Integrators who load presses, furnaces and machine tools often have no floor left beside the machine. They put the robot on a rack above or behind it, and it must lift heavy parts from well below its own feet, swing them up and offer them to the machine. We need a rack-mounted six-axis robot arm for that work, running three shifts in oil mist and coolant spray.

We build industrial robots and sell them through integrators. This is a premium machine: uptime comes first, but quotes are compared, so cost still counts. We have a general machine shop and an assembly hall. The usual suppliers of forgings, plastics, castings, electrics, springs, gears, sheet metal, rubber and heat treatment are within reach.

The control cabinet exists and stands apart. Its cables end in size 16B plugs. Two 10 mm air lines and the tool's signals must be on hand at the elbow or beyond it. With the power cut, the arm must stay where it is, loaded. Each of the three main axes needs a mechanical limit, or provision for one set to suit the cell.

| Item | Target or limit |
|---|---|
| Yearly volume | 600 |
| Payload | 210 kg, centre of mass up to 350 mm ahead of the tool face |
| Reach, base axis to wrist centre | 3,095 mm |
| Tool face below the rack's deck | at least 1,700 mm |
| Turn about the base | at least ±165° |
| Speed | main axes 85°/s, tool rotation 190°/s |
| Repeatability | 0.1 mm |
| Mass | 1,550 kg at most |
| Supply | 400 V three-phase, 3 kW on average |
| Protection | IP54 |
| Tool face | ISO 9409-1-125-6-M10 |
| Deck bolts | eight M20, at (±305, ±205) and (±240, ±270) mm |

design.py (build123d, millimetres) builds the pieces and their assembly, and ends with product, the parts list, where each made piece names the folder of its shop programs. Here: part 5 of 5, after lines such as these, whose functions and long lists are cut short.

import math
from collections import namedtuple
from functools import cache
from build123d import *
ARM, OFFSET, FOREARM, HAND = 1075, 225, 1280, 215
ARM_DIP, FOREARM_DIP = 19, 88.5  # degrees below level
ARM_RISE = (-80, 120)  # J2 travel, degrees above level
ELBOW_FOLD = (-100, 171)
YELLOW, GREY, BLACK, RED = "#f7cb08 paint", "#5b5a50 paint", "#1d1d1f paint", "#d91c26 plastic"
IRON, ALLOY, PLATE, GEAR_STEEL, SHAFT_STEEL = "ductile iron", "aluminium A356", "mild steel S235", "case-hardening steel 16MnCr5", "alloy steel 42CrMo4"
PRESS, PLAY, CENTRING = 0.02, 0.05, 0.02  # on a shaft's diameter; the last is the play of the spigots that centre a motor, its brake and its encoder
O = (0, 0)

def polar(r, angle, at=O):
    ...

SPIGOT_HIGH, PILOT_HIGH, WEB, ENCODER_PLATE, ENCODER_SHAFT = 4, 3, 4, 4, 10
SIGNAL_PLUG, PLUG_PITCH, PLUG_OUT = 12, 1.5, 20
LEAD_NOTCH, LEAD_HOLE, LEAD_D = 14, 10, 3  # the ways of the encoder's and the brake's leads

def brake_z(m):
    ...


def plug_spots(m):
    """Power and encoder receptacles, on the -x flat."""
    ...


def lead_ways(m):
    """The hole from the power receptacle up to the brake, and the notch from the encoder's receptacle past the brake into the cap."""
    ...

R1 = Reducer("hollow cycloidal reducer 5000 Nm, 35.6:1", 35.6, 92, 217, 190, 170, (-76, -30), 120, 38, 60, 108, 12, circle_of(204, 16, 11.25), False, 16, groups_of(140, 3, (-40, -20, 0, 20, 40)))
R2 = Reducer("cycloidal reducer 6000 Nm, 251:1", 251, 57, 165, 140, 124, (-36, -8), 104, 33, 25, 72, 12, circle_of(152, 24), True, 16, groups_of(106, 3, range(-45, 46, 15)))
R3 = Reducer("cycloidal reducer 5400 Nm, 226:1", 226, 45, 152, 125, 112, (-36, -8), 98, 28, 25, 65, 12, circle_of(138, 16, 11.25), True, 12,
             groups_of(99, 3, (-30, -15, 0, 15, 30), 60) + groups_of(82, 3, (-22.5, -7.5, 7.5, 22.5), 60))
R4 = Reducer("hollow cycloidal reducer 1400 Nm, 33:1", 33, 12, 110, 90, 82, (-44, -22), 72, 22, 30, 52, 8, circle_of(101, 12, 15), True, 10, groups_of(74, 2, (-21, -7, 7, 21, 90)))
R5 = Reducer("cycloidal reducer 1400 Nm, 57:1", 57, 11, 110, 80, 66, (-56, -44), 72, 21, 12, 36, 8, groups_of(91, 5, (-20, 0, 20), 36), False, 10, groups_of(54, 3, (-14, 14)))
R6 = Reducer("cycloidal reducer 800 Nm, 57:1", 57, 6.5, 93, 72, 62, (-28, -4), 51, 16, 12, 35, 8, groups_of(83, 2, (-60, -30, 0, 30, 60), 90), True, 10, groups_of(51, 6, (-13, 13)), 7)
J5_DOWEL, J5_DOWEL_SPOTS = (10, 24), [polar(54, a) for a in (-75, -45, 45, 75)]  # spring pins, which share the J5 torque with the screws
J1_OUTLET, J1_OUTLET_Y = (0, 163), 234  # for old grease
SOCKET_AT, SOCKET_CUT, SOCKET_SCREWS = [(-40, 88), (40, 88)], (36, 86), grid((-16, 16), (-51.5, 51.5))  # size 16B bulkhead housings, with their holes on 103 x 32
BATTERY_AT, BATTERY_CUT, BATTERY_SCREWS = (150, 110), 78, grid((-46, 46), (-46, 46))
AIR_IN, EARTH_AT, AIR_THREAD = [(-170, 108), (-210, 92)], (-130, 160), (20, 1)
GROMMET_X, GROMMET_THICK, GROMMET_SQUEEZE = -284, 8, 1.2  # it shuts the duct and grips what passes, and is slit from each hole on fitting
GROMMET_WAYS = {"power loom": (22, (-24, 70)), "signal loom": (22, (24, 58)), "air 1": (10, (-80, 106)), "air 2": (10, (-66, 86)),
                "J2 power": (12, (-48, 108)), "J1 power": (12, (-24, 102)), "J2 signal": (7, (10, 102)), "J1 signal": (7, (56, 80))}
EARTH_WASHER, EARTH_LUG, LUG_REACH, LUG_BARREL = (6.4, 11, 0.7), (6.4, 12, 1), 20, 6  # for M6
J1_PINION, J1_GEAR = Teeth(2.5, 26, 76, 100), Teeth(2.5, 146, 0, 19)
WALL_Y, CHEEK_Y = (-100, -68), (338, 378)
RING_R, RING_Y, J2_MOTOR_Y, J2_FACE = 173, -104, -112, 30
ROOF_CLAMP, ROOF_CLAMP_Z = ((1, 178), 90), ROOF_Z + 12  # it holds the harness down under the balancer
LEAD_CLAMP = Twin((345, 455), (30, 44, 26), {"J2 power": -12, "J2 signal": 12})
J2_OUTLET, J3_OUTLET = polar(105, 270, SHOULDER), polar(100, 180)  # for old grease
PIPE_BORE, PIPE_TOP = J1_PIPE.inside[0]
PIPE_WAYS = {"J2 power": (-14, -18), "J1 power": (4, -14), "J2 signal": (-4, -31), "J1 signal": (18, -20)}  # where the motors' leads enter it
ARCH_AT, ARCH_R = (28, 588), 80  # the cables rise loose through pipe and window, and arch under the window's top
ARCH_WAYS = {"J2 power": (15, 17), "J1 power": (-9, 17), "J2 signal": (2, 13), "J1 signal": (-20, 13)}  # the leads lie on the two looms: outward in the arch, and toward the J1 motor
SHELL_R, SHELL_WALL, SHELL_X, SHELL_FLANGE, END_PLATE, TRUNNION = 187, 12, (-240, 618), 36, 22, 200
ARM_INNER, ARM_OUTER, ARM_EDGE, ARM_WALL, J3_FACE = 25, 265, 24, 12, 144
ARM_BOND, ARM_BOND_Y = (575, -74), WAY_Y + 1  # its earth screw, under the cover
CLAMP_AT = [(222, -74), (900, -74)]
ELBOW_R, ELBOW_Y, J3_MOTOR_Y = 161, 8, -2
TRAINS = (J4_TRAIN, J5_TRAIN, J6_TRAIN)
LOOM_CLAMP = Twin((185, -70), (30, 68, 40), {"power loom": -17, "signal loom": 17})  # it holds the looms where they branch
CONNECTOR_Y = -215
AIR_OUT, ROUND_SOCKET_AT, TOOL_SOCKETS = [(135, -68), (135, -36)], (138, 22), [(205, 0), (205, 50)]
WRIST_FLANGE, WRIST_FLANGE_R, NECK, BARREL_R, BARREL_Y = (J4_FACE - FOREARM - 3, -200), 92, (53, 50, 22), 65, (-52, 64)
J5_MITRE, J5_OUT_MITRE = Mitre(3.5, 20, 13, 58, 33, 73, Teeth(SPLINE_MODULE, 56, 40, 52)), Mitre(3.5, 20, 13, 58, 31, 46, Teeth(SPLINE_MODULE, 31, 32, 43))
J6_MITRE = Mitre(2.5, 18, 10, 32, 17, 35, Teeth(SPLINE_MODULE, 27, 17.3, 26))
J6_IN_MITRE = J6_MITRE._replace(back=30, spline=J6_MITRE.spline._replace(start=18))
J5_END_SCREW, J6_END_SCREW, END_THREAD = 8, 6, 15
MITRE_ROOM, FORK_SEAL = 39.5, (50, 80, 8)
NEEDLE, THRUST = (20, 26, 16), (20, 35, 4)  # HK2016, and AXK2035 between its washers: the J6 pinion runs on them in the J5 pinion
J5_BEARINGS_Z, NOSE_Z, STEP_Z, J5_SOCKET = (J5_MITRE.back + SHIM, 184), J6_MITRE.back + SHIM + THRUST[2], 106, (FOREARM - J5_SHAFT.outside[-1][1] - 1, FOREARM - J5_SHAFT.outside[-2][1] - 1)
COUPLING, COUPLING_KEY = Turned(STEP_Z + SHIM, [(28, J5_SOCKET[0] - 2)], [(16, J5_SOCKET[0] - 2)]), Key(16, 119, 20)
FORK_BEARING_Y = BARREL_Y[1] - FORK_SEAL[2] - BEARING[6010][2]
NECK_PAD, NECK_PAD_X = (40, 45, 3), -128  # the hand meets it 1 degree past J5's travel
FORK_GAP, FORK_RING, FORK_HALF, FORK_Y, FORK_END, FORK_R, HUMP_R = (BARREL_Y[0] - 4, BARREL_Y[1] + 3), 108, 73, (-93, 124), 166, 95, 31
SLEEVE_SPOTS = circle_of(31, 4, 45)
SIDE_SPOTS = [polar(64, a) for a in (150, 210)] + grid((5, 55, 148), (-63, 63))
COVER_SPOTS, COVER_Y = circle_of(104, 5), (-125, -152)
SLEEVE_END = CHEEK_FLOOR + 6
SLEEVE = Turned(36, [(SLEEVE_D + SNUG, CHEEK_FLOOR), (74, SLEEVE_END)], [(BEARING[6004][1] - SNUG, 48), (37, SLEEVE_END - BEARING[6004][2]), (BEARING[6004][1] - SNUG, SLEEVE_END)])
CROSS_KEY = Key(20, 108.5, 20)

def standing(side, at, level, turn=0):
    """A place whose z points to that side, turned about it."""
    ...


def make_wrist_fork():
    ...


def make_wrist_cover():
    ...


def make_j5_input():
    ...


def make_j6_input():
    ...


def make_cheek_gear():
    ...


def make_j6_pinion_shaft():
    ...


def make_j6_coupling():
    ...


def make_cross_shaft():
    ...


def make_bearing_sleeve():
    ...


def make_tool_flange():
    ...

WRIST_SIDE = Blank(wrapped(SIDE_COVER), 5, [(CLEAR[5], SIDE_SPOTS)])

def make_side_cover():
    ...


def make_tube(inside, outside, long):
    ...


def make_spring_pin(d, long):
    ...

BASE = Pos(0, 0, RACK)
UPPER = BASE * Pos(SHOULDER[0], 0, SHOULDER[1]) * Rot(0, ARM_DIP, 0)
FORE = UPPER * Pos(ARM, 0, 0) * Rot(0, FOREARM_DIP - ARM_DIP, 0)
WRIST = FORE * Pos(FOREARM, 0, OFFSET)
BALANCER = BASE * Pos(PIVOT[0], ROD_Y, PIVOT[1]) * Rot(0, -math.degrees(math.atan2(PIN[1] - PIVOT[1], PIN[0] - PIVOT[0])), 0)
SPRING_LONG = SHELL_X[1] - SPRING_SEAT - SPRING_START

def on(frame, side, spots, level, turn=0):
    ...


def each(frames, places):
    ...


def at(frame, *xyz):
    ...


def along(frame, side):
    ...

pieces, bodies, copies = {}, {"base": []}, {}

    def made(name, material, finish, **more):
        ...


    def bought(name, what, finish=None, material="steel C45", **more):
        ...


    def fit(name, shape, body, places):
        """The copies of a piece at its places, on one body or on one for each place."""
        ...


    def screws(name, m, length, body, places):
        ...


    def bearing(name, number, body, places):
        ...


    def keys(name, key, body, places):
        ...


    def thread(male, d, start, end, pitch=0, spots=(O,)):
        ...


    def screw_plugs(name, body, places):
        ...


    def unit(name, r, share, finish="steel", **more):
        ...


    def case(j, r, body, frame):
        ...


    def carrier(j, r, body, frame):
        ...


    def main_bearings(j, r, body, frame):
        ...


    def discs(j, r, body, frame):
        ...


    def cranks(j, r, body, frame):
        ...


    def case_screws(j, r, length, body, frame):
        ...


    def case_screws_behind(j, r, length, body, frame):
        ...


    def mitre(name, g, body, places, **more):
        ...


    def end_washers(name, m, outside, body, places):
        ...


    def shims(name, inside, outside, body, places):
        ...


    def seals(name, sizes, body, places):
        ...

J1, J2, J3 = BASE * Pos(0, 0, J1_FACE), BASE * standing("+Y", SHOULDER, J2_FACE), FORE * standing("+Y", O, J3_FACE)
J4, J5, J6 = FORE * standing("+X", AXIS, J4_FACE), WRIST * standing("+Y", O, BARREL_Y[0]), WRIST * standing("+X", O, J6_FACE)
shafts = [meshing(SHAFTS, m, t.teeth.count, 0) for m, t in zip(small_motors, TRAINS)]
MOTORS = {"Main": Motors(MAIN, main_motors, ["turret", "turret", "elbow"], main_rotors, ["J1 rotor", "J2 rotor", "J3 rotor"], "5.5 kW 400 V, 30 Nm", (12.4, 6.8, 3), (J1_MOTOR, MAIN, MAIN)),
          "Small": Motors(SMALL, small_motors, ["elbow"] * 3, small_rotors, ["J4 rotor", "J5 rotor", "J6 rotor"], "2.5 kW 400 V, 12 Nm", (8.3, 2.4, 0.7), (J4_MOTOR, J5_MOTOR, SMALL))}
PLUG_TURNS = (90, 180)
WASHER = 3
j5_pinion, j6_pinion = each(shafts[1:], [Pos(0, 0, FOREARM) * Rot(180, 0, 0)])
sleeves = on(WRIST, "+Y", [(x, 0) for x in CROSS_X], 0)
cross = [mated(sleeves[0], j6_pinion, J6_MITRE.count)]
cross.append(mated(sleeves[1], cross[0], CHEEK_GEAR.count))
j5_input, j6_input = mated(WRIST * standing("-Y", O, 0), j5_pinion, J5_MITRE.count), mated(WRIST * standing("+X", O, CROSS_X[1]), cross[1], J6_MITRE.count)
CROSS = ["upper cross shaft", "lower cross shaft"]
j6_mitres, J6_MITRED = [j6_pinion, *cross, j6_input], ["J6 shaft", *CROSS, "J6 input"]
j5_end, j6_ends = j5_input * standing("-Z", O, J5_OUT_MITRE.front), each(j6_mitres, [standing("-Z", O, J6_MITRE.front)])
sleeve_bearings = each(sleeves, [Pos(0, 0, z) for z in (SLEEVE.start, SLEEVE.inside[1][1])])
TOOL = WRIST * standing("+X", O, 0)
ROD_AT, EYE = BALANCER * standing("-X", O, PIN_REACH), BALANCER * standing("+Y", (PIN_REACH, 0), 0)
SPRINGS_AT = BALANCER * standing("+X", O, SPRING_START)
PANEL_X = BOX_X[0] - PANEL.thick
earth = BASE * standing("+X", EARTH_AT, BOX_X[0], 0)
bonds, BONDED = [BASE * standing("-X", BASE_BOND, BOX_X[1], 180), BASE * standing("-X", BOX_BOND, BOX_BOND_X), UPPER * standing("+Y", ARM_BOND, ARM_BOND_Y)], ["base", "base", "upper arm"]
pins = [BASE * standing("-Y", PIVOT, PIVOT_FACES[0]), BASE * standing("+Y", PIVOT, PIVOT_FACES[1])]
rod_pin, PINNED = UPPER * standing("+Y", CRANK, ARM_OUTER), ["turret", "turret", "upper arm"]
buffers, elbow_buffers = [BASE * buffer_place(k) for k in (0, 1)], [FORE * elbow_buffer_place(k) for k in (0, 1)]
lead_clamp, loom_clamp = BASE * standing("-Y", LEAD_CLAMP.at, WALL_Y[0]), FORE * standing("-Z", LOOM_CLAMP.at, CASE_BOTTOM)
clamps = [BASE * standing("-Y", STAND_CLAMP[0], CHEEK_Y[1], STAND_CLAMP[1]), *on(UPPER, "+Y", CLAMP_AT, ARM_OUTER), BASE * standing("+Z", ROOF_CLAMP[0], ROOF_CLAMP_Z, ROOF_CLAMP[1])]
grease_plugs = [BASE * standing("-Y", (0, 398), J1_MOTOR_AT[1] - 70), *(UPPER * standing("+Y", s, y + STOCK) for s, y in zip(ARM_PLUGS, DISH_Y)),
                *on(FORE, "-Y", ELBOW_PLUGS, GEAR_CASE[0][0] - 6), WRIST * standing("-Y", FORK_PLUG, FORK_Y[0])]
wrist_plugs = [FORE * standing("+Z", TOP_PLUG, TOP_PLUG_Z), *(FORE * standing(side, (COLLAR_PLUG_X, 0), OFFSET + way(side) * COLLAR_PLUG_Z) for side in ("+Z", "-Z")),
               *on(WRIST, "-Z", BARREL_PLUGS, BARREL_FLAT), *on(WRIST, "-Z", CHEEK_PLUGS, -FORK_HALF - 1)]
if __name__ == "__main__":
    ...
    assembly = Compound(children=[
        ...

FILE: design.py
        *end_washers("J5 bevel washer", J5_END_SCREW, 27, "J5 input", j5_end),  # J5 bevel washer
        *screws("J5 bevel screw", J5_END_SCREW, 16, "J5 input", j5_end * Pos(0, 0, WASHER)),  # J5 bevel screw
        *shims("J5 input shim", 20, 28, "J5 input", j5_input * Pos(0, 0, J5_OUT_MITRE.back)),  # J5 input shim
        *fit(made("J6 pinion shaft", GEAR_STEEL, "steel"), make_j6_pinion_shaft(), "J6 shaft", j6_pinion),  # J6 pinion shaft
        *fit(made("J6 coupling", SHAFT_STEEL, "steel"), make_j6_coupling(), "J6 shaft", j6_pinion),  # J6 coupling
        *keys("Coupling key", COUPLING_KEY, "J6 shaft", j6_pinion),  # Coupling key
        *shims("J6 pinion shim", 20, 28, "J6 shaft", [j6_pinion * Pos(0, 0, z) for z in (J6_MITRE.back, STEP_Z)]),  # J6 pinion shim
        *fit(bought("Needle bearing", "drawn cup needle bearing HK2016", "steel"), make_tube(NEEDLE[0] + PLAY / 2, *NEEDLE[1:]), "J5 shaft", [j5_pinion * Pos(0, 0, z) for z in (NOSE_Z, STEP_Z - 1 - NEEDLE[2])]),  # Needle bearing
        *fit(bought("Thrust bearing", "needle thrust bearing AXK2035 with two washers AS2035", "steel"), make_tube(THRUST[0] + PLAY, *THRUST[1:]), "J6 shaft", j6_pinion * Pos(0, 0, NOSE_Z - THRUST[2])),  # Thrust bearing
        *fit(made("Cross shaft", SHAFT_STEEL, "steel"), make_cross_shaft(), CROSS, cross),  # Cross shaft
        *mitre("J6 bevel gear", J6_MITRE, J6_MITRED[:3], j6_mitres[:3]),  # J6 bevel gear
        *mitre("J6 input gear", J6_IN_MITRE, "J6 input", j6_input),  # J6 input gear
        *end_washers("J6 bevel washer", J6_END_SCREW, 23, J6_MITRED, j6_ends),  # J6 bevel washer
        *screws("J6 bevel screw", J6_END_SCREW, 16, J6_MITRED, each(j6_ends, [Pos(0, 0, WASHER)])),  # J6 bevel screw
        *shims("J6 bevel shim", 20, 26, CROSS, each(cross, [Pos(0, 0, J6_MITRE.back)])),  # J6 bevel shim
        *shims("J6 input shim", 18, 25, "J6 input", j6_input * Pos(0, 0, J6_IN_MITRE.back)),  # J6 input shim
        *bearing("Fork bearing inner", 6010, "hand", sleeves[0] * Pos(0, 0, FORK_BEARING_Y)),  # Fork bearing inner
        *bearing("Fork bearing outer", 6010, "wrist", sleeves[0] * Pos(0, 0, FORK_BEARING_Y)),  # Fork bearing outer
        *seals("Fork seal", FORK_SEAL, "wrist", sleeves[0] * Pos(0, 0, BARREL_Y[1] - FORK_SEAL[2])),  # Fork seal
        *case("J5", R5, "hand", J5),  # J5 reducer case
        *main_bearings("J5", R5, "hand", J5),  # J5 main bearing
        *carrier("J5", R5, "wrist", J5),  # J5 reducer carrier
        *discs("J5", R5, "wrist", J5),  # J5 cycloid disc
        *cranks("J5", R5, "wrist", J5),  # J5 crankshaft
        *case_screws_behind("J5", R5, 25, "hand", J5),  # J5 case screw
        *fit(unit("J5 input", R5, 0.035, threads=thread(False, J5_END_SCREW, J5_OUT_MITRE.spline.start, J5_OUT_MITRE.spline.start + END_THREAD)), make_j5_input(), "J5 input", j5_input),  # J5 input
        *screws("J5 carrier screw", R5.out_m, 90, "wrist", on(J5, "-Z", R5.out_spots, -R5.length)),  # J5 carrier screw
        *fit(bought("J5 dowel", "slotted spring pin ISO 8752 {}x{}".format(*J5_DOWEL), "blackened steel", "spring steel"), make_spring_pin(*J5_DOWEL), "wrist", on(J5, "+Z", J5_DOWEL_SPOTS, -J5_DOWEL[1] / 2)),  # J5 dowel
        *fit(made("Wrist fork", IRON, YELLOW), make_wrist_fork(), "hand", WRIST),  # Wrist fork
        *fit(made("Wrist cover", ALLOY, YELLOW), make_wrist_cover(), "hand", WRIST),  # Wrist cover
        *screws("Wrist cover screw", 5, 25, "hand", on(WRIST, "-Y", COVER_SPOTS, COVER_Y[0])),  # Wrist cover screw
        *screws("Vent screw", 6, 10, "hand", on(WRIST, "-Y", [O], COVER_Y[1])),  # Vent screw
        *fit(made("Bearing sleeve", "steel C45", "steel"), make_bearing_sleeve(), "hand", sleeves),  # Bearing sleeve
        *screws("Sleeve screw", 5, 16, "hand", each(sleeves, [Pos(*s, SLEEVE.outside[-1][1]) for s in SLEEVE_SPOTS])),  # Sleeve screw
        *bearing("Cross bearing inner", 6004, CROSS, sleeve_bearings),  # Cross bearing inner
        *bearing("Cross bearing outer", 6004, "hand", sleeve_bearings),  # Cross bearing outer
        *fit(made("Cheek gear", GEAR_STEEL, "steel"), make_cheek_gear(), CROSS, cross),  # Cheek gear
        *shims("Cheek shim", 20, 26, CROSS, each(cross, [Pos(0, 0, SLEEVE_END)])),  # Cheek shim
        *keys("Cheek key", CROSS_KEY, CROSS, cross),  # Cheek key
        *fit(made("Side cover", PLATE, YELLOW), make_side_cover(), "hand", WRIST * standing("+Y", O, FORK_Y[1])),  # Side cover
        *screws("Side cover screw", 5, 16, "hand", on(WRIST, "+Y", SIDE_SPOTS, FORK_Y[1] + WRIST_SIDE.thick)),  # Side cover screw
        *case("J6", R6, "hand", J6),  # J6 reducer case
        *main_bearings("J6", R6, "hand", J6),  # J6 main bearing
        *carrier("J6", R6, "flange", J6),  # J6 reducer carrier
        *discs("J6", R6, "flange", J6),  # J6 cycloid disc
        *cranks("J6", R6, "flange", J6),  # J6 crankshaft
        *case_screws("J6", R6, 30, "hand", J6),  # J6 case screw
        *fit(unit("J6 input", R6, 0.035, threads=thread(False, J6_END_SCREW, J6_IN_MITRE.spline.start, J6_IN_MITRE.spline.start + END_THREAD)), make_j6_input(), "J6 input", j6_input),  # J6 input
        *fit(made("Tool flange", SHAFT_STEEL, "blackened steel"), make_tool_flange(), "flange", TOOL),  # Tool flange
        *screws("Flange screw", R6.out_m, 20, "flange", on(TOOL, "+Z", R6.out_spots, HAND - 11)),  # Flange screw
        *screw_plugs("Grease plug", ["turret", "upper arm", "upper arm", "elbow", "elbow", "hand"], grease_plugs),  # Grease plug
        *screw_plugs("Grease outlet", ["base", "turret", "elbow"], on(BASE, "+Y", [J1_OUTLET], J1_OUTLET_Y) + on(BASE, "-Y", [J2_OUTLET], J2_MOTOR_Y) + on(FORE, "-Y", [J3_OUTLET], J3_MOTOR_Y)),  # Grease outlet
        *screw_plugs("Wrist plug", ["elbow"] * 3 + ["wrist"] * 2 + ["hand"] * 2, wrist_plugs),  # Wrist plug
    ])

    # ------------------------------------------------------------ what is pressed together
    # Rotors are shrunk on, and O-rings lie in their grooves in grease
    # Reducer flanges, the turret's foot, the bearing sleeves, covers, caps, the panel and the screw plugs are bedded in sealant, and every screw and the rod eye in thread locker
    def every(*names):
        return [copy for name in names for copy in copies.get(name, [name])]

    def pressed(first, second):
        a, b = every(first), every(second)
        return [[a[k * len(a) // max(len(a), len(b))], b[k * len(b) // max(len(a), len(b))], "press"] for k in range(max(len(a), len(b)))]

    copies |= {"Main shafts": every("J1 motor shaft", "Main shaft"), "Small shafts": every("J4 motor shaft", "J5 motor shaft", "Small shaft"),
               "bushed": every("Balancer shell", "Rod eye")}
    PRESSED = [("Pipe seal", "Base"), ("Dowel", "Table"), ("Cable pipe", "Turret"), ("Pipe bushing", "Cable pipe"),
               ("Guide bush", "End plate"), ("Rod wiper", "End plate"), ("Pin bush", "bushed"), ("Pin seal", "bushed"),
               *((f"{size} {a}", f"{size} {b}") for size in MOTORS for a, b in (
                   ("rotor", "shafts"), ("front bearing inner", "shafts"), ("back bearing inner", "shafts"), ("brake disc", "shafts"), ("key", "shafts"),
                   ("back bearing outer", "rear housing"), ("brake dowel", "rear housing"), ("seal", "flange"), ("O-ring", "flange"))),
               *((f"{j} {piece}", f"{j} shaft") for j in ("J4", "J5", "J6") for piece in ("gear", "shaft bearing inner", "gear key", "end key")),
               ("J4 shaft bearing outer", "Forearm"), ("J4 seal", "Forearm"), ("J5 shaft bearing outer", "J4 gear"), ("J6 shaft bearing outer", "Elbow housing"),
               *((piece, "J5 pinion shaft") for piece in ("J5 bevel pinion", "J5 pinion bearing inner", "Needle bearing")),
               *((piece, "Wrist body") for piece in ("J5 pinion bearing outer", "Fork bearing outer", "Fork seal", "J5 dowel")),
               *((piece, "Cross shaft") for piece in ("Cross bearing inner", "Cheek gear", "Cheek key")),
               ("J6 coupling", "J6 pinion shaft"), ("Coupling key", "J6 pinion shaft"), ("Steady bush", "J5 shaft"),
               ("Fork bearing inner", "Bearing sleeve-1"), ("Cross bearing outer", "Bearing sleeve"), ("Cable grommet", "Base"),
               ("Table O-ring", "Table"), ("Shoulder O-ring", "Upper arm"), ("Elbow O-ring", "Upper arm"), ("Forearm O-ring", "Elbow housing")]
    joins = [join for pair in PRESSED for join in pressed(*pair)]
    joins += [[*every(clip, bore), "snap"] for clip, bore in (("J4 circlip", "Forearm"), ("J5 circlip", "J4 gear"), ("Wrist circlip", "Wrist body"))]
    joins += [[clip, shaft, "snap"] for size in MOTORS for clip, shaft in zip(every(f"{size} circlip"), every(f"{size} shafts"))]
    joins += [[sponge, clamp, "glue"] for sponge, clamp in zip(every("Clamp pad"), every("Harness clamp"))] + [[tie, "Elbow guide-1", "tie"] for tie in every("Cable tie")]
    joins += [["Neck pad-1", "Wrist body-1", "glue"], ["Riser pad-1", "Riser plate-1", "glue"]] + [[tie, "Riser plate-1", "tie"] for tie in every("Riser tie")]

    # ------------------------------------------------------------ joints and gearing
    def hinge(name, parent, child, frame, travel=None):
        return {"name": name, "type": "hinge", "on": parent, "moves": child, "at": at(frame, 0, 0, 0), "axis": along(frame, "+Z"), **({"range": list(travel)} if travel else {})}

    def spins(body, parent, frame):
        return hinge(body, parent, body, frame)

    def couple(follows, drive, ratio, a, b, **more):
        return {"follows": follows, "drive": drive, "ratio": ratio, "between": [a, b], **more}

    FOLD = FOREARM_DIP - ARM_DIP
    # The controller limits J1; base and turret are tapped for the block and the dog of a hard stop
    joints = [hinge("J1", "base", "turret", J1, (-185, 185)), hinge("J2", "turret", "upper arm", J2, (-ARM_RISE[1] - ARM_DIP, -ARM_RISE[0] - ARM_DIP)),
              hinge("J3", "upper arm", "elbow", J3, [a - FOLD for a in ELBOW_FOLD]), hinge("J4", "elbow", "wrist", J4, (-360, 360)),
              hinge("J5", "wrist", "hand", J5, (-125, 125)), hinge("J6", "hand", "flange", J6, (-360, 360)),
              hinge("balancer", "turret", "shell", BALANCER * standing("+Y", O, 0), (-10, 18)),
              {"name": "rod", "type": "slide", "on": "shell", "moves": "rod", "at": at(BALANCER, SHELL_X[1], 0, 0), "axis": along(BALANCER, "+X"), "range": [-318, 85]},
              spins("J1 gear", "turret", J1), *(spins(*row) for m in MOTORS.values() for row in zip(m.spin, m.on, m.frames)),
              *(spins(f"{j} shaft", "elbow", J4) for j in ("J4", "J5", "J6")), spins("J5 input", "hand", J5), spins("J6 input", "hand", J6),
              *(spins(body, "hand", frame) for body, frame in zip(CROSS, sleeves))]
    couples = [couple("J1 gear", "J1", R1.ratio - 1, "J1 input-1", "J1 crankshaft-1", unit=True),
               couple("J1 rotor", "J1 gear", -J1_GEAR.count / J1_PINION.count, "J1 pinion-1", "J1 gear-1"),
               couple("J2 rotor", "J2", -R2.ratio, "J2 sun gear-1", "J2 crankshaft-1", unit=True),
               couple("J3 rotor", "J3", 1 - R3.ratio, "J3 sun gear-1", "J3 crankshaft-1", unit=True),
               couple("J4 shaft", "J4", R4.ratio, "J4 input-1", "J4 crankshaft-1", unit=True),
               couple("J5 input", "J5", R5.ratio - 1, "J5 input-1", "J5 crankshaft-1", unit=True),
               couple("J5 shaft", "J5 input", -R5.ratio / (R5.ratio - 1), "J5 bevel pinion-1", "J5 bevel gear-1"),
               couple("J6 input", "J6", R6.ratio, "J6 input-1", "J6 crankshaft-1", unit=True),
               couple(CROSS[1], "J6 input", -1, "J6 bevel gear-3", "J6 input gear-1"),
               couple(CROSS[0], CROSS[1], -1, "Cheek gear-1", "Cheek gear-2"),
               couple("J6 shaft", CROSS[0], 1, "J6 bevel gear-1", "J6 bevel gear-2"),
               *(couple(f"{j} rotor", f"{j} shaft", t.teeth.count / t.pinion, f"{j} pinion-1", f"{j} gear-1") for j, t in zip(("J4", "J5", "J6"), TRAINS))]
    # Rated and peak N m and degrees a second: the motor's torque through its gearing at about 80%, and 2.5 times that for speeding up.
    # With 210 kg at the flange, J2 holds 5.8 kN m at most net of the balancer, and J3 4.3. With the load 430 further out, just past the 410 where the wrist's rating ends, J3 holds 5.2,
    # and J2 4.9 at full reach. J2 then passes its rating, by 12% at most, only near the crank's dead centres, where no spring helps: with a level forearm and the arm
    # below -55 degrees, and with the forearm bent back over the shoulder. The brakes hold 12.5 and 11.2 kN m; the motors turn at up to 4000 rpm.
    RATINGS = {"J1": (4600, 11500, 100), "J2": (6000, 15000, 95), "J3": (5400, 13500, 95), "J4": (1333, 3300, 120), "J5": (1333, 3300, 120), "J6": (735, 1850, 220)}
    drives = [{"joint": j, "by": [f"{size} stator-{k % 3 + 1}", f"{size} rotor-{k % 3 + 1}"], "rated": rated, "peak": peak, "speed": speed, "brake": True,
               **({"with": f"J{k}"} if k > 3 else {})} for k, (j, (rated, peak, speed)) in enumerate(RATINGS.items()) for size in ["Main" if k < 3 else "Small"]]

    # ------------------------------------------------------------ order of assembly
    def share(k, count, *names):
        return [copy for name in names for copy in copies[name][k * len(copies[name]) // count:(k + 1) * len(copies[name]) // count]]

    def first(*names):
        return {"put": every(*names)}

    def put(frame, side, travel, *names):
        return {"put": every(*names), "from": along(frame, side), "travel": travel}

    def steered(frame, moves, *names):
        return {"put": every(*names), "path": [at(Rot(frame.orientation), *move) for move in moves]}

    def stack(frame, side, travel, *names):
        return [put(frame, side, travel, name) for name in names]

    def group(name, *steps):
        return {"group": name, "steps": list(steps)}

    def rings(name, k=0, count=1):
        return share(k, count, f"{name} inner", f"{name} outer")

    def reducer(j, *more):
        return [f"{j} {piece}" for piece in ("reducer case", "main bearing", "reducer carrier", "cycloid disc", "crankshaft", *more)]

    def motor_steps(j, size, k, *on_shaft):
        frame, rotor = MOTORS[size].frames[k], MOTORS[size].rotors[k]

        def of(*names):
            return share(k, 3, *(f"{size} {name}" for name in names))

        def behind(*layers):
            return [put(frame, "+Z", 320, *of(*layer.split(", "))) for layer in layers]

        return [group(f"{j} armature", first(*of("shafts")), *behind("rotor"), put(frame, "-Z", 140, *of("front bearing inner", "front bearing outer"))),
                group(f"{j} rear end", first(*of("rear housing")), put(frame, "-Z", 60, *of("back bearing inner", "back bearing outer")), put(frame, "-Z", 60, *of("retainer")),
                      put(frame, "-Z", 60, *of("retainer screw")), *behind("brake dowel")),
                group(f"{j} motor", first(*of("flange")), *behind("wave spring"), put(frame, "+Z", 320, f"@{j} armature"), put(frame, "-Z", 120, *of("seal", "O-ring")),
                      *behind("stator"), put(frame, "+Z", 320, f"@{j} rear end"), *behind("tie screw", "circlip", "brake, brake disc", "encoder, code disc", "brake screw, code screw", "cap", "cap screw"),
                      put(frame, "-X", 40, *of("power plug", "signal plug")), put(rotor, "+X", 120, *of("key")), *stack(frame, "-Z", 220, *on_shaft)),
                put(frame, "+Z", 400, f"@{j} motor"), put(frame, "+Z", 400, *of("motor screw"))]

    def j6_mitre_steps(k, shim, gear):
        return stack(j6_mitres[k], "-Z", 40, shim, gear, f"J6 bevel washer-{k + 1}", f"J6 bevel screw-{k + 1}")

    def bond_steps(k):
        return stack(bonds[k], "+Z", 120, f"Earth washer-{k + 2}", f"Earth lug-{k + 2}", f"Bonding screw-{k + 1}")

    def sleeve_steps(k):
        return [group(CROSS[k], first(f"Cross shaft-{k + 1}"), *j6_mitre_steps(k + 1, f"J6 bevel shim-{k + 1}", f"J6 bevel gear-{k + 2}"), put(WRIST, "+Y", 120, *rings("Cross bearing", 2 * k, 4)),
                      put(WRIST, "+Y", 120, f"Bearing sleeve-{k + 1}"), put(WRIST, "+Y", 120, *rings("Cross bearing", 2 * k + 1, 4)), put(WRIST, "+Y", 120, f"Cheek shim-{k + 1}"), put(cross[k], "+X", 60, f"Cheek key-{k + 1}")),
                put(WRIST, "+Y", 200, "@" + CROSS[k]), put(WRIST, "+Y", 120, *share(k, 2, "Sleeve screw"))]

    order = [
        first("Base"), put(BASE, "+Z", 200, "Pipe seal"), put(BASE, "+Z", 250, *reducer("J1", "input")),
        group("table", first("Table"), put(BASE, "-Z", 30, "Table O-ring")),
        *stack(BASE, "+Z", 250, "J1 case screw", "@table", "Table screw", "Dowel", "J1 gear", "J1 gear screw", "Turret"),
        group("pipe", first("Cable pipe"), put(BASE, "-Z", 30, "Pipe bushing-1"), put(BASE, "+Z", 60, "Pipe bushing-2")),
        *stack(BASE, "+Z", 800, "Turret screw", "@pipe"), *stack(BASE, "-X", 300, "Cable grommet", "Connector box", "Box screw"), *bond_steps(0), *bond_steps(1),
        group("panel", first("Panel"), *stack(BASE, "-X", 120, "Base socket", "Socket screw", "Battery case", "Cell", "Battery lid", "Battery screw", "Earth screw"),
              *stack(BASE, "+X", 40, "Earth washer-1", "Earth lug-1", "Earth nut"),
              put(BASE, "-X", 120, *share(0, 2, "Air fitting")), put(BASE, "+X", 40, *share(0, 2, "Air nut"))),
        *stack(BASE, "-X", 200, "@panel", "Panel screw"), *stack(BASE, "-Y", 400, "Hatch", "Hatch screw", "Cable guard", "Guard screw", "Lead clamp", "Lead clamp screw", "Grease plug-1", "Grease outlet-2"),
        put(BASE, "+Y", 150, "Grease outlet-1"),
        *(step for k in (0, 1) for step in stack(buffers[k], "+Z", 150, f"Shoulder buffer-{k + 1}", f"Shoulder buffer screw-{k + 1}")),
        *(group(f"clamp {k + 1}", first(f"Harness clamp-{k + 1}"), put(frame, "-Z", 50, f"Clamp pad-{k + 1}")) for k, frame in enumerate(clamps)),
        put(BASE, "+Z", 450, "@clamp 4"), put(BASE, "+Z", 450, *share(3, 4, "Clamp screw")),
        group("riser", first("Riser plate"), put(BASE, "-Y", 30, "Riser pad")),
        put(BASE, "+Y", 100, "@riser"), put(BASE, "-Y", 100, "Riser screw"), {"put": every("Riser tie"), "in_place": "tied"},
        *motor_steps("J1", "Main", 0, "J1 pinion", "Main end washer", "J1 pinion screw"),

        group("upper arm", first("Upper arm"), put(BASE, "-Y", 250, "Shoulder O-ring", "Elbow O-ring")),
        put(BASE, "+Y", 550, *reducer("J2")), *stack(BASE, "+Y", 550, "J2 case screw", "@upper arm", "Shoulder screw"),
        group("rod", first("Rod"), *stack(BALANCER, "-X", 120, "Spring disc", "Rod nut")),
        group("end plate", first("End plate"), put(BALANCER, "-X", 120, "Guide bush"), put(BALANCER, "+X", 40, "Rod wiper", "Grease nipple-3")),
        group("eye", first("Rod eye"), *stack(EYE, "-Z", 40, "Pin bush-3", "Pin seal-3"), *stack(EYE, "+Z", 40, "Pin bush-4", "Pin seal-4"), put(EYE, "-Y", 30, "Grease nipple-4")),
        group("balancer", first("Balancer shell"), *stack(BALANCER, "-Y", 40, "Pin bush-1", "Pin seal-1"), *stack(BALANCER, "+Y", 40, "Pin bush-2", "Pin seal-2"),
              put(BALANCER, "+Z", 200, "Grease nipple-1", "Grease nipple-2"), put(BALANCER, "-X", 40, "Lock screw"),
              *stack(BALANCER, "+X", 1000, "@rod", "Inner spring", "Middle spring", "Outer spring", "@end plate", "End plate screw", "@eye")),
        put(BASE, "+Z", 700, "@balancer"),
        *(step for k, (copy, frame) in enumerate(zip(every("Pivot pin", "Rod pin"), [*pins, rod_pin])) for step in (
            group(f"pin {k + 1}", first(copy), *stack(frame, "+Z", 30, f"Pin cap-{k + 1}", f"Pin screw-{k + 1}")),
            put(frame, "+Z", 400, f"@pin {k + 1}"), put(frame, "+Z", 400, *share(k, 3, "Pin cap screw")))),
        *stack(BALANCER, "-X", 80, "Rear cover", "Rear cover screw"), *motor_steps("J2", "Main", 1, "J2 sun gear", "Sun gear screw-1"),
        group("stand", first("Harness stand"), put(BASE, "-Y", 60, "@clamp 1"), put(BASE, "-Y", 60, *share(0, 4, "Clamp screw"))),
        *bond_steps(2), *stack(BASE, "+Y", 200, "@stand", "Stand screw", "Arm cover", "Arm cover screw"), *stack(BASE, "+Y", 400, "@clamp 2", "@clamp 3", "Grease plug-2", "Grease plug-3"),
        put(BASE, "+Y", 200, *share(1, 4, "Clamp screw"), *share(2, 4, "Clamp screw")),
        group("elbow", first("Elbow housing"), put(FORE, "+Y", 200, *reducer("J3")), put(FORE, "+Y", 120, "J3 case screw"),
              *(step for k in (0, 1) for step in stack(elbow_buffers[k], "+Z", 250, f"Elbow buffer-{k + 1}", f"Elbow buffer screw-{k + 1}")),
              *stack(FORE, "-Z", 300, "Loom clamp", "Loom clamp screw"), put(FORE, "+Z", 40, "Wrist plug-1"),
              put(FORE, "+X", 30, "Forearm O-ring"), put(FORE, "-Y", 60, "Grease plug-4", "Grease plug-5", "Grease outlet-3")),
        put(FORE, "-Y", 700, "@elbow"), put(FORE, "+Y", 400, "Elbow screw"), *motor_steps("J3", "Main", 2, "J3 sun gear", "Sun gear screw-2"),
        group("J5 drive shaft", first("J5 shaft"), put(FORE, "-X", 270, "Steady bush-1"), put(FORE, "+X", 270, "Steady bush-2")),
        group("J6 drive shaft", first("J6 shaft"), put(shafts[2], "+X", 30, "J6 gear key"), *stack(FORE, "-X", 60, "J6 gear", "J6 spacer"), put(FORE, "-X", 60, *rings("J6 shaft bearing"))),
        group("forearm", first("Forearm"), put(FORE, "-X", 60, *rings("J4 shaft bearing")), put(FORE, "-X", 60, "J4 circlip"), *stack(FORE, "+X", 900, "J4 shaft", "J4 seal"), put(FORE, "-X", 60, "J4 spacer"),
              steered(shafts[0], ((5, 0, 0), (0, 0, -60)), "J4 gear key"), steered(shafts[0], ((12, 0, 0), (0, 0, 80)), "J4 end key"),
              put(FORE, "+Z", 60, "Wrist plug-2"), put(FORE, "-Z", 60, "Wrist plug-3"),
              put(FORE, "-X", 60, "J4 gear"), put(FORE, "-X", 60, *rings("J5 shaft bearing")), put(FORE, "-X", 60, "J5 circlip"), put(FORE, "+X", 950, "@J5 drive shaft"), put(FORE, "-X", 60, "J5 spacer"),
              steered(shafts[1], ((5, 0, 0), (0, 0, -60)), "J5 gear key"), put(shafts[1], "+X", 150, "J5 end key"), put(FORE, "-X", 60, "J5 gear")),
        # The J6 shaft is pressed home by its bearing's outer ring, and hangs plumb while the forearm is raised over it
        put(FORE, "+X", 150, "@J6 drive shaft"), *stack(FORE, "+X", 1100, "@forearm", "Forearm washer", "Forearm screw"), put(shafts[2], "+X", 150, "J6 end key"),
        put(FORE, "+Y", 300, "Elbow guide"), put(FORE, "+X", 1100, "Guide screw"), {"put": every("Cable tie"), "in_place": "tied"},
        *(step for k, j in enumerate(("J4", "J5", "J6")) for step in motor_steps(j, "Small", k, f"{j} pinion", f"Small end washer-{k + 1}", f"{j} pinion screw")),
        group("connectors", first("Connector bracket"), put(FORE, "-Y", 60, "Tool socket", "Round socket", *share(1, 2, "Air fitting")), put(FORE, "+Y", 150, "Socket nut", *share(1, 2, "Air nut"))),
        put(FORE, "-Y", 300, "@connectors"), put(FORE, "-Z", 250, "Bracket screw"),
        put(FORE, "+X", 250, *reducer("J4", "input")), put(FORE, "+X", 200, "J4 case screw"),
        # Shims set each mitre's distance from the tip of its cone, and 0.1 of end float behind the J6 coupling and the wrist's circlip
        group("J6 pinion", first("J6 pinion shaft"), put(j6_pinion, "+Z", 60, "J6 pinion shim-2"), put(j6_pinion, "+X", 30, "Coupling key"), put(j6_pinion, "+Z", 60, "J6 coupling")),
        group("bevel pinions", first("J5 pinion shaft"), put(FORE, "+X", 60, "Needle bearing-1", *rings("J5 pinion bearing", 0, 2)), put(FORE, "-X", 160, "Needle bearing-2", *rings("J5 pinion bearing", 1, 2)),
              *stack(FORE, "+X", 60, "J5 pinion shim", "J5 bevel pinion"), put(j5_pinion, "+X", 30, "J5 set screw-1"), put(j5_pinion, "-X", 30, "J5 set screw-2"),
              put(FORE, "-X", 240, "@J6 pinion"), put(FORE, "+X", 60, "Thrust bearing"), *j6_mitre_steps(0, "J6 pinion shim-1", "J6 bevel gear-1")),
        group("wrist body", first("Wrist body"), *stack(FORE, "-X", 260, "@bevel pinions", "Wrist shim", "Wrist circlip"), put(FORE, "+Y", 60, *rings("Fork bearing")), put(FORE, "+Y", 60, "Fork seal"),
              put(FORE, "-Z", 60, "Wrist plug-4", "Wrist plug-5")),
        put(FORE, "+X", 400, "@wrist body"), *(steered(FORE, ((55, 0, 0), (0, y, 0)), *share(k, 2, "Wrist screw")) for k, y in enumerate((100, -100))),
        put(FORE, "+X", 400, "Wrist fork"), put(FORE, "-Y", 150, "J5 dowel"),
        group("J5 reducer", first(*reducer("J5", "input")), *stack(FORE, "+Y", 40, "J5 input shim", "J5 bevel gear", "J5 bevel washer", "J5 bevel screw")),
        *stack(FORE, "-Y", 400, "@J5 reducer", "J5 carrier screw", "J5 case screw", "Wrist cover", "Wrist cover screw", "Vent screw", "Grease plug-6"),
        group("J6 reducer", first(*reducer("J6", "input")), *j6_mitre_steps(3, "J6 input shim", "J6 input gear")),
        *stack(FORE, "+X", 150, "@J6 reducer", "J6 case screw", "Tool flange", "Flange screw"),
        *sleeve_steps(0), *sleeve_steps(1), *stack(FORE, "+Y", 150, "Cheek gear-1", "Cheek gear-2", "Side cover", "Side cover screw"), put(FORE, "-Z", 80, "Wrist plug-6", "Wrist plug-7"), put(FORE, "+Z", 80, "Neck pad")]

    # ------------------------------------------------------------ cables: (body, place, heading) along each way
    FRAMES = {"base": BASE, "turret": BASE, "upper arm": UPPER, "elbow": FORE}
    X, Y, Z, BACK, RIGHT = (1, 0, 0), (0, 1, 0), (0, 0, 1), (-1, 0, 0), (0, -1, 0)

    def spot(body, place, heading):
        return [body, at(FRAMES[body], *place), list(((FRAMES[body] * Pos(*heading)).position - FRAMES[body].position).normalized())]

    def via(body, *way_points):
        return [spot(body, *pair) for pair in zip(way_points[::2], way_points[1::2])]

    def into(size, k, signal):
        m, frames, fixed = MOTORS[size][:3]
        plug = frames[k] * standing("-X", plug_spots(m)[signal], -m.size / 2, PLUG_TURNS[signal])
        return [[fixed[k], at(plug, (SIGNAL_PLUG if signal else m.plug) / 2 + 15, 0, PLUG_OUT), along(plug, "-X")]]

    def inner_leads(size, k):
        """From a motor's power receptacle to its winding and to its brake, and from the other to its encoder."""
        m, frames, fixed = MOTORS[size][:3]
        ((_, z), (y, signal)), ((hole, _), (notch, _)) = plug_spots(m), lead_ways(m)
        start, top, bend = 9 - m.size / 2, m.brake_top + ENCODER_PLATE + 3.5, 11
        ways = [[(start, 0, z - 3), "+X", (3 - m.winding, 0, z - 3), "+X"],
                [(start, 0, z + 3), "+X", (hole - bend, 0, z + 3), "+X", (hole, 0, z + 3 + bend), "+Z", (hole, 0, brake_z(m)), "+Z"],
                [(start, y, signal), "+X", (start + bend, y, signal + bend), "+Z", (start + bend, y, top - bend), "+Z", (start + 2 * bend, y, top), "+X",
                 (-math.sqrt((m.dome_size / 2 - 9) ** 2 - y ** 2), y, top), "+X"]]
        return [[[fixed[k], at(frames[k], *p), along(frames[k], side)] for p, side in zip(lead[::2], lead[1::2])] for lead in ways]

    def through_clamp(body, frame, twin, name, s):
        return [[body, at(frame, s * u * twin.size[0] / 2, twin.ways[name], twin.size[2] / 2), along(frame, "+X" if s > 0 else "-X")] for u in (-1, 1)]

    def to_lug(body, frame):
        return [[body, at(frame, LUG_REACH, 0, EARTH_WASHER[2] + LUG_BARREL / 2), along(frame, "-X")]]

    def from_socket(k, y, z):
        return via("base", (PANEL_X + 24, SOCKET_AT[k][0] + y, z), X)

    def through_grommet(name):
        _, spot_on_it = GROMMET_WAYS[name]
        return via("base", (GROMMET_X - 2, *spot_on_it), X, (GROMMET_X + GROMMET_THICK + 2, *spot_on_it), X)

    OVER, UNDER, LANE = ARM_OUTER + 14, ARM_OUTER - 16, CLAMP_AT[0][1] - 5
    RISER, MOUTH_Z, ARCH_Y, LOW = (6, 8), 140, WALL_Y[1] - NECK_PAD[2] - GROMMET_WAYS["power loom"][0] / 2, ROOF_CLAMP_Z + 14

    def arch(angle):
        (x, z), (u, v) = polar(ARCH_R, angle, ARCH_AT), polar(1, angle)
        return "turret", (x, ARCH_Y, z), (v, 0, -u), (u, 0, v)

    # Each row: the bundle's middle, its heading, and the way in which its members lie side by side.
    # Nothing grips the cables between the base's grommet and the ties at the arch's crown: the places between only show how they lie with J1 at 0
    RISE = [("turret", (*RISER, PIPE_TOP), Z, BACK), ("turret", (-23, -37, 491), (-0.42, -0.64, 0.64), (-0.9, 0.2, -0.39)), *(arch(a) for a in (180, 135, 90, 45, 0))]
    HARNESS = [
        ("base", (-76, 8, 58), X, Z), ("base", (*RISER, MOUTH_Z), Z, BACK), *RISE,
        ("turret", (106, -74, 498), (0, 0.13, -1), (0.7, 0.7, 0.1)), ("turret", (98, 9, 420), (-0.38, 0.92, -0.08), (0.07, 0.11, 1)), ("turret", (44, 79, 417), (-0.76, 0.64, -0.08), (-0.45, -0.44, 0.78)),
        *(("turret", (RISER[0], ROOF_CLAMP[0][1] + s * 22, LOW), Y, BACK) for s in (-1, 1)),
        ("turret", (45, 268, 415), (0.85, 0.5, 0.1), (-0.5, 0.83, 0.2)), ("turret", (135, 296, 432), (0.92, 0.22, 0.32), (-0.4, 0.7, 0.5)),
        ("turret", (235, 325, 500), (0.6, 0.4, 0.7), (-0.75, 0.25, 0.55)), ("turret", (310, 364, 568), (0.8, 0.05, 0.58), (-0.58, 0, 0.8)),
        ("turret", (358, 364, 598), (0.87, 0, 0.5), (-0.5, 0, 0.87)), ("turret", (482, 366, 652), (1, 0.12, 0), Z), ("turret", (606, 385, 566), (0.58, 0, -0.81), (0.81, 0, 0.58)),
        ("upper arm", (32, OVER + 64, -140), (1, -0.5, 0.15), (-0.15, 0, 1)), ("upper arm", (195, OVER, LANE), X, Z), ("upper arm", (262, OVER, LANE), X, Z),
        ("upper arm", (435, UNDER, LANE), X, Z), ("upper arm", (712, UNDER, LANE), X, Z), ("upper arm", (872, OVER, LANE), X, Z), ("upper arm", (926, OVER, LANE), X, Z),
        ("upper arm", (ARM, OVER + 50, -72), (1, 0.3, -0.05), Z), ("elbow", (205, OVER + 62, 112), (0.6, -0.05, 0.8), (-0.8, 0, 0.6)),
        ("elbow", (274, 320, 240), (0.33, -0.28, 0.9), (-0.93, -0.08, 0.34)), ("elbow", (303, 234, 330), (0.14, -1, 0), (-1, -0.14, 0)), ("elbow", (310, 152, 250), (0, 0, -1), BACK),
        ("elbow", (310, 152, OFFSET), (0, 0, -1), BACK), ("elbow", (310, 127, 171), (0, -0.77, -0.64), BACK), ("elbow", (290, 14, 76), (-0.25, -1, -0.3), (-1, 0.25, 0))]

    def in_harness(side, up=0, way=HARNESS):
        rows = [(body, Vector(place), Vector(heading).normalized(), Vector(across).normalized()) for body, place, heading, across in way]
        return [spot(body, place + across * side + heading.cross(across) * up, heading) for body, place, heading, across in rows]

    def up_the_pipe(name, z):
        x, y = PIPE_WAYS[name]
        return via("base", (x - (MOUTH_Z - z), y, z), X, (x, y, MOUTH_Z), Z) + in_harness(*ARCH_WAYS[name], RISE)

    def cable(d, finish, *parts):
        return {"d": d, "finish": finish, "through": [p for part in parts for p in part]}

    def twisting(d, finish, *parts):
        """What crosses J1; it is greased where it passes the pipe's bushings."""
        return {"name": f"torsion-rated PUR robot {'air hose' if finish == HOSE else 'cable'}, +/-360 deg/m", **cable(d, finish, *parts)}

    LOOM, LEAD_WIRE, HOSE, EARTH_WIRE, EARTH_PIN = "#9a9da6 rubber", "black rubber", "#c22a2a plastic", "green and yellow plastic", from_socket(0, 9, 126)
    looms = [through_clamp("elbow", loom_clamp, LOOM_CLAMP, name, -1) for name in LOOM_CLAMP.ways]
    POWER_END, SIGNAL_END = (loom[1:] for loom in looms)
    # Supply, from the cabinet through the two base sockets:
    #   400 V motor rails from its six-axis amplifier, 45 A peak to J1 to J3 (4 mm2) and 20 A peak to J4 to J6 (1.5 mm2), each lead with its earth;
    #   90 V brake rail, 0.5 A a brake, in the same leads; the cabinet's stop circuit cuts both rails, and the brakes close;
    #   5 V encoder rail, 0.3 A an encoder, with its serial pair, and 6 V from the four cells while the cabinet is off; 24 V, 2 A to the tool sockets.
    # J1 and J2 have leads of their own; J3 to J6 and the tool branch from the two looms behind the connector bracket. Two hoses take 6 bar air to the tool.
    # Green and yellow wires bond the panel, the base and the connector box to the power socket's earth, and the upper arm to the earth of the power loom.
    cables = [
        twisting(22, LOOM, from_socket(0, 0, 80), through_grommet("power loom"), in_harness(12), looms[0]),
        twisting(22, LOOM, from_socket(1, 0, 60), through_grommet("signal loom"), in_harness(-12), looms[1]),
        *(twisting(10, HOSE, via("base", (PANEL_X + 12, y, z), X, (-376, y + 37, z), Y, (-340, -86 + 14 * k, z), X), through_grommet(f"air {k + 1}"), in_harness(29, 6 - 12 * k),
                via("elbow", (222, -28, 44 - 12 * k), (-0.6, -0.5, -0.6), (160, -85, v + 30), (-0.5, -0.6, -0.6), (u, -160, v), RIGHT, (u, CONNECTOR_Y + 12, v), RIGHT))
          for k, ((y, z), (u, v)) in enumerate(zip(AIR_IN, AIR_OUT))),
        twisting(12, LEAD_WIRE, from_socket(0, 8, 102), through_grommet("J1 power"), up_the_pipe("J1 power", 76),
                 via("turret", (30, -110, 512), (-1, -0.05, -0.2), (-62, -114, 494), (-1, -0.15, -0.2), (-112, -170, 488), (0, -1, 0.3), (-107, -215, 545), Z), into("Main", 0, 0)),
        twisting(12, LEAD_WIRE, from_socket(0, -8, 116), through_grommet("J2 power"), up_the_pipe("J2 power", 98),
                 via("turret", (122, -110, 498), (0, -0.2, -1), (180, -122, 432), X, (220, -122, 432), X), through_clamp("turret", lead_clamp, LEAD_CLAMP, "J2 power", 1),
                 via("turret", (505, -130, 510), (0.6, 0, 0.8), (575, -145, 582), (0.7, -0.4, 0.5), (613, -200, 600), RIGHT), into("Main", 1, 0)),
        twisting(7, LEAD_WIRE, from_socket(1, 8, 102), through_grommet("J1 signal"), via("base", (-190, 40, 32), (1, -0.35, -0.15)), up_the_pipe("J1 signal", 30),
                 via("turret", (30, -110, 527), (-1, -0.05, -0.2), (-70, -112, 510), (-1, -0.1, -0.1), (-112, -140, 508), (-0.4, -0.9, 0.1), (-132, -225, 530), (0, -0.8, 0.6), (-115, -262, 592), (0.15, 0, 1)), into("Main", 0, 1)),
        twisting(7, LEAD_WIRE, from_socket(1, -8, 116), through_grommet("J2 signal"), via("base", (-180, -34, 76), (1, -0.15, -0.25)), up_the_pipe("J2 signal", 62),
                 via("turret", (110, -114, 490), (0, -0.35, -1), (165, -138, 432), (1, -0.1, 0), (220, -140, 440), (1, 0.1, 0.25)), through_clamp("turret", lead_clamp, LEAD_CLAMP, "J2 signal", 1),
                 via("turret", (505, -165, 492), (0.7, -0.5, 0.4), (590, -265, 540), (0.5, -0.7, 0.4)), into("Main", 1, 1)),
        cable(12, LEAD_WIRE, POWER_END, via("elbow", (118, -58, 20), (-0.05, -0.15, -1), (62, -80, -105), (-0.85, 0, -0.5)), into("Main", 2, 0)),
        cable(9, LEAD_WIRE, POWER_END, via("elbow", (102, -115, 82), (-0.3, -1, 0), (80, -196, 135), (0, -0.3, 1), (82, -192, 255), Z), into("Small", 0, 0)),
        cable(9, LEAD_WIRE, POWER_END, via("elbow", (92, -112, 72), (-0.3, -1, 0), (78, -180, 122), (-0.1, -0.3, 1)), into("Small", 1, 0)),
        cable(9, LEAD_WIRE, POWER_END, via("elbow", (104, -20, 124), (-0.2, 0.25, 1), (92, -8, 185), (-0.3, 0.4, 0.85)), into("Small", 2, 0)),
        cable(7, LEAD_WIRE, SIGNAL_END, via("elbow", (116, -125, 25), (-0.2, -0.6, -0.8), (104, -172, -50), (-0.4, -0.35, -0.85), (50, -187, -107), BACK), into("Main", 2, 1)),
        cable(6, LEAD_WIRE, SIGNAL_END, via("elbow", (102, -150, 66), (-0.5, -0.85, 0), (55, -206, 120), (-0.35, -0.15, 0.9), (40, -208, 300), Z, (-26, -194, 345), (-0.9, 0.4, 0)), into("Small", 0, 1)),
        cable(6, LEAD_WIRE, SIGNAL_END, via("elbow", (98, -158, 58), (-0.5, -0.85, 0), (45, -214, 112), (-0.3, -0.1, 0.95), (34, -208, 180), (-0.1, 0.1, 1), (-27, -193, 206), (-0.9, 0.4, 0)), into("Small", 1, 1)),
        cable(6, LEAD_WIRE, SIGNAL_END, via("elbow", (82, -62, 88), (-0.75, 0.6, 0.25), (35, -20, 118), (-0.7, 0.1, 0.7), (-48, -14, 190), (0, 0.25, 1)), into("Small", 2, 1)),
        cable(8, LEAD_WIRE, SIGNAL_END, via("elbow", (136, -122, 60), (0, -0.85, -0.5), (ROUND_SOCKET_AT[0], CONNECTOR_Y + 22, ROUND_SOCKET_AT[1]), RIGHT)),
        *(cable(6, LEAD_WIRE, SIGNAL_END, via("elbow", (146, -112, 66), (0, -0.9, -0.4), (182, -150, v / 2 + 30), (0.75, -0.55, v / 100 - 0.65), (u, CONNECTOR_Y + 22, v), RIGHT)) for u, v in TOOL_SOCKETS),
        cable(4, EARTH_WIRE, EARTH_PIN, via("base", (PANEL_X + 44, -52, 148), (0, -1, 0.6), (PANEL_X + 22, -86, EARTH_AT[1]), (-0.7, -0.7, 0)), to_lug("base", earth)),
        cable(4, EARTH_WIRE, EARTH_PIN, via("base", (PANEL_X + 54, -26, 132), (1, 0.35, 0.2)), to_lug("base", bonds[0])),
        cable(4, EARTH_WIRE, EARTH_PIN, via("base", (PANEL_X + 52, -60, 146), (0.1, -1, 0.4)), to_lug("base", bonds[1])),
        cable(4, EARTH_WIRE, via("upper arm", (ARM_BOND[0] + 90, UNDER, LANE + 12), BACK), to_lug("upper arm", bonds[2])),
        cable(4, LEAD_WIRE, via("base", (PANEL_X + 42, BATTERY_AT[0] - BATTERY_CUT / 2, 136), RIGHT, (PANEL_X + 42, 68, 128), (0, -1, -0.2), (PANEL_X + 24, SOCKET_AT[1][0] + 9, 124), BACK)),
        *(cable(d, LEAD_WIRE, lead) for size, power in (("Main", 9), ("Small", 7)) for k in range(3) for d, lead in zip((power, LEAD_D, LEAD_D), inner_leads(size, k)))]

    product = {
        "name": "Rack-mounted six-axis robot, 210 kg", "yearly": 600, "pieces": pieces, "bodies": bodies, "joins": joins, "joints": joints, "couples": couples, "drives": drives,
        "loops": [{"between": ["rod", "upper arm"], "at": at(EYE, 0, 0, 0), "axis": along(EYE, "+Z")}],
        "springs": [{"copy": copy, "from": ["rod", at(SPRINGS_AT, 0, 0, 0)], "to": ["shell", at(SPRINGS_AT, 0, 0, SPRING_LONG)]} for copy in every("Outer spring", "Middle spring", "Inner spring")],
        "tools": [{"on": "Tool flange-1", "at": at(TOOL, 0, 0, HAND), "payload_kg": 210}],
        "cables": cables, "order": order,
        "show": [{"move": {"J2": -30, "J3": 22, "J5": 8, "J6": 90}, "seconds": 1}, {"move": {"J1": -45, "J2": -102, "J3": 35, "J5": -20}, "seconds": 1.4},
                 {"move": {"J1": -75, "J2": -50, "J3": -30, "J4": 90, "J5": -65, "J6": -90}, "seconds": 1.4}, {"move": {"J1": -25, "J2": -30, "J3": 0, "J4": 0, "J5": 30, "J6": 0}, "seconds": 1.4},
                 {"move": {"J1": 0, "J2": 0, "J5": 0}, "seconds": 1}],
        "stands": False, "mounted": ["Base-1"],
        "spec": {"grams": 1380000, "volts": 400, "watts": 3000, "ip": 54, "mates": [["Tool flange-1", "PCD 125"]]}}
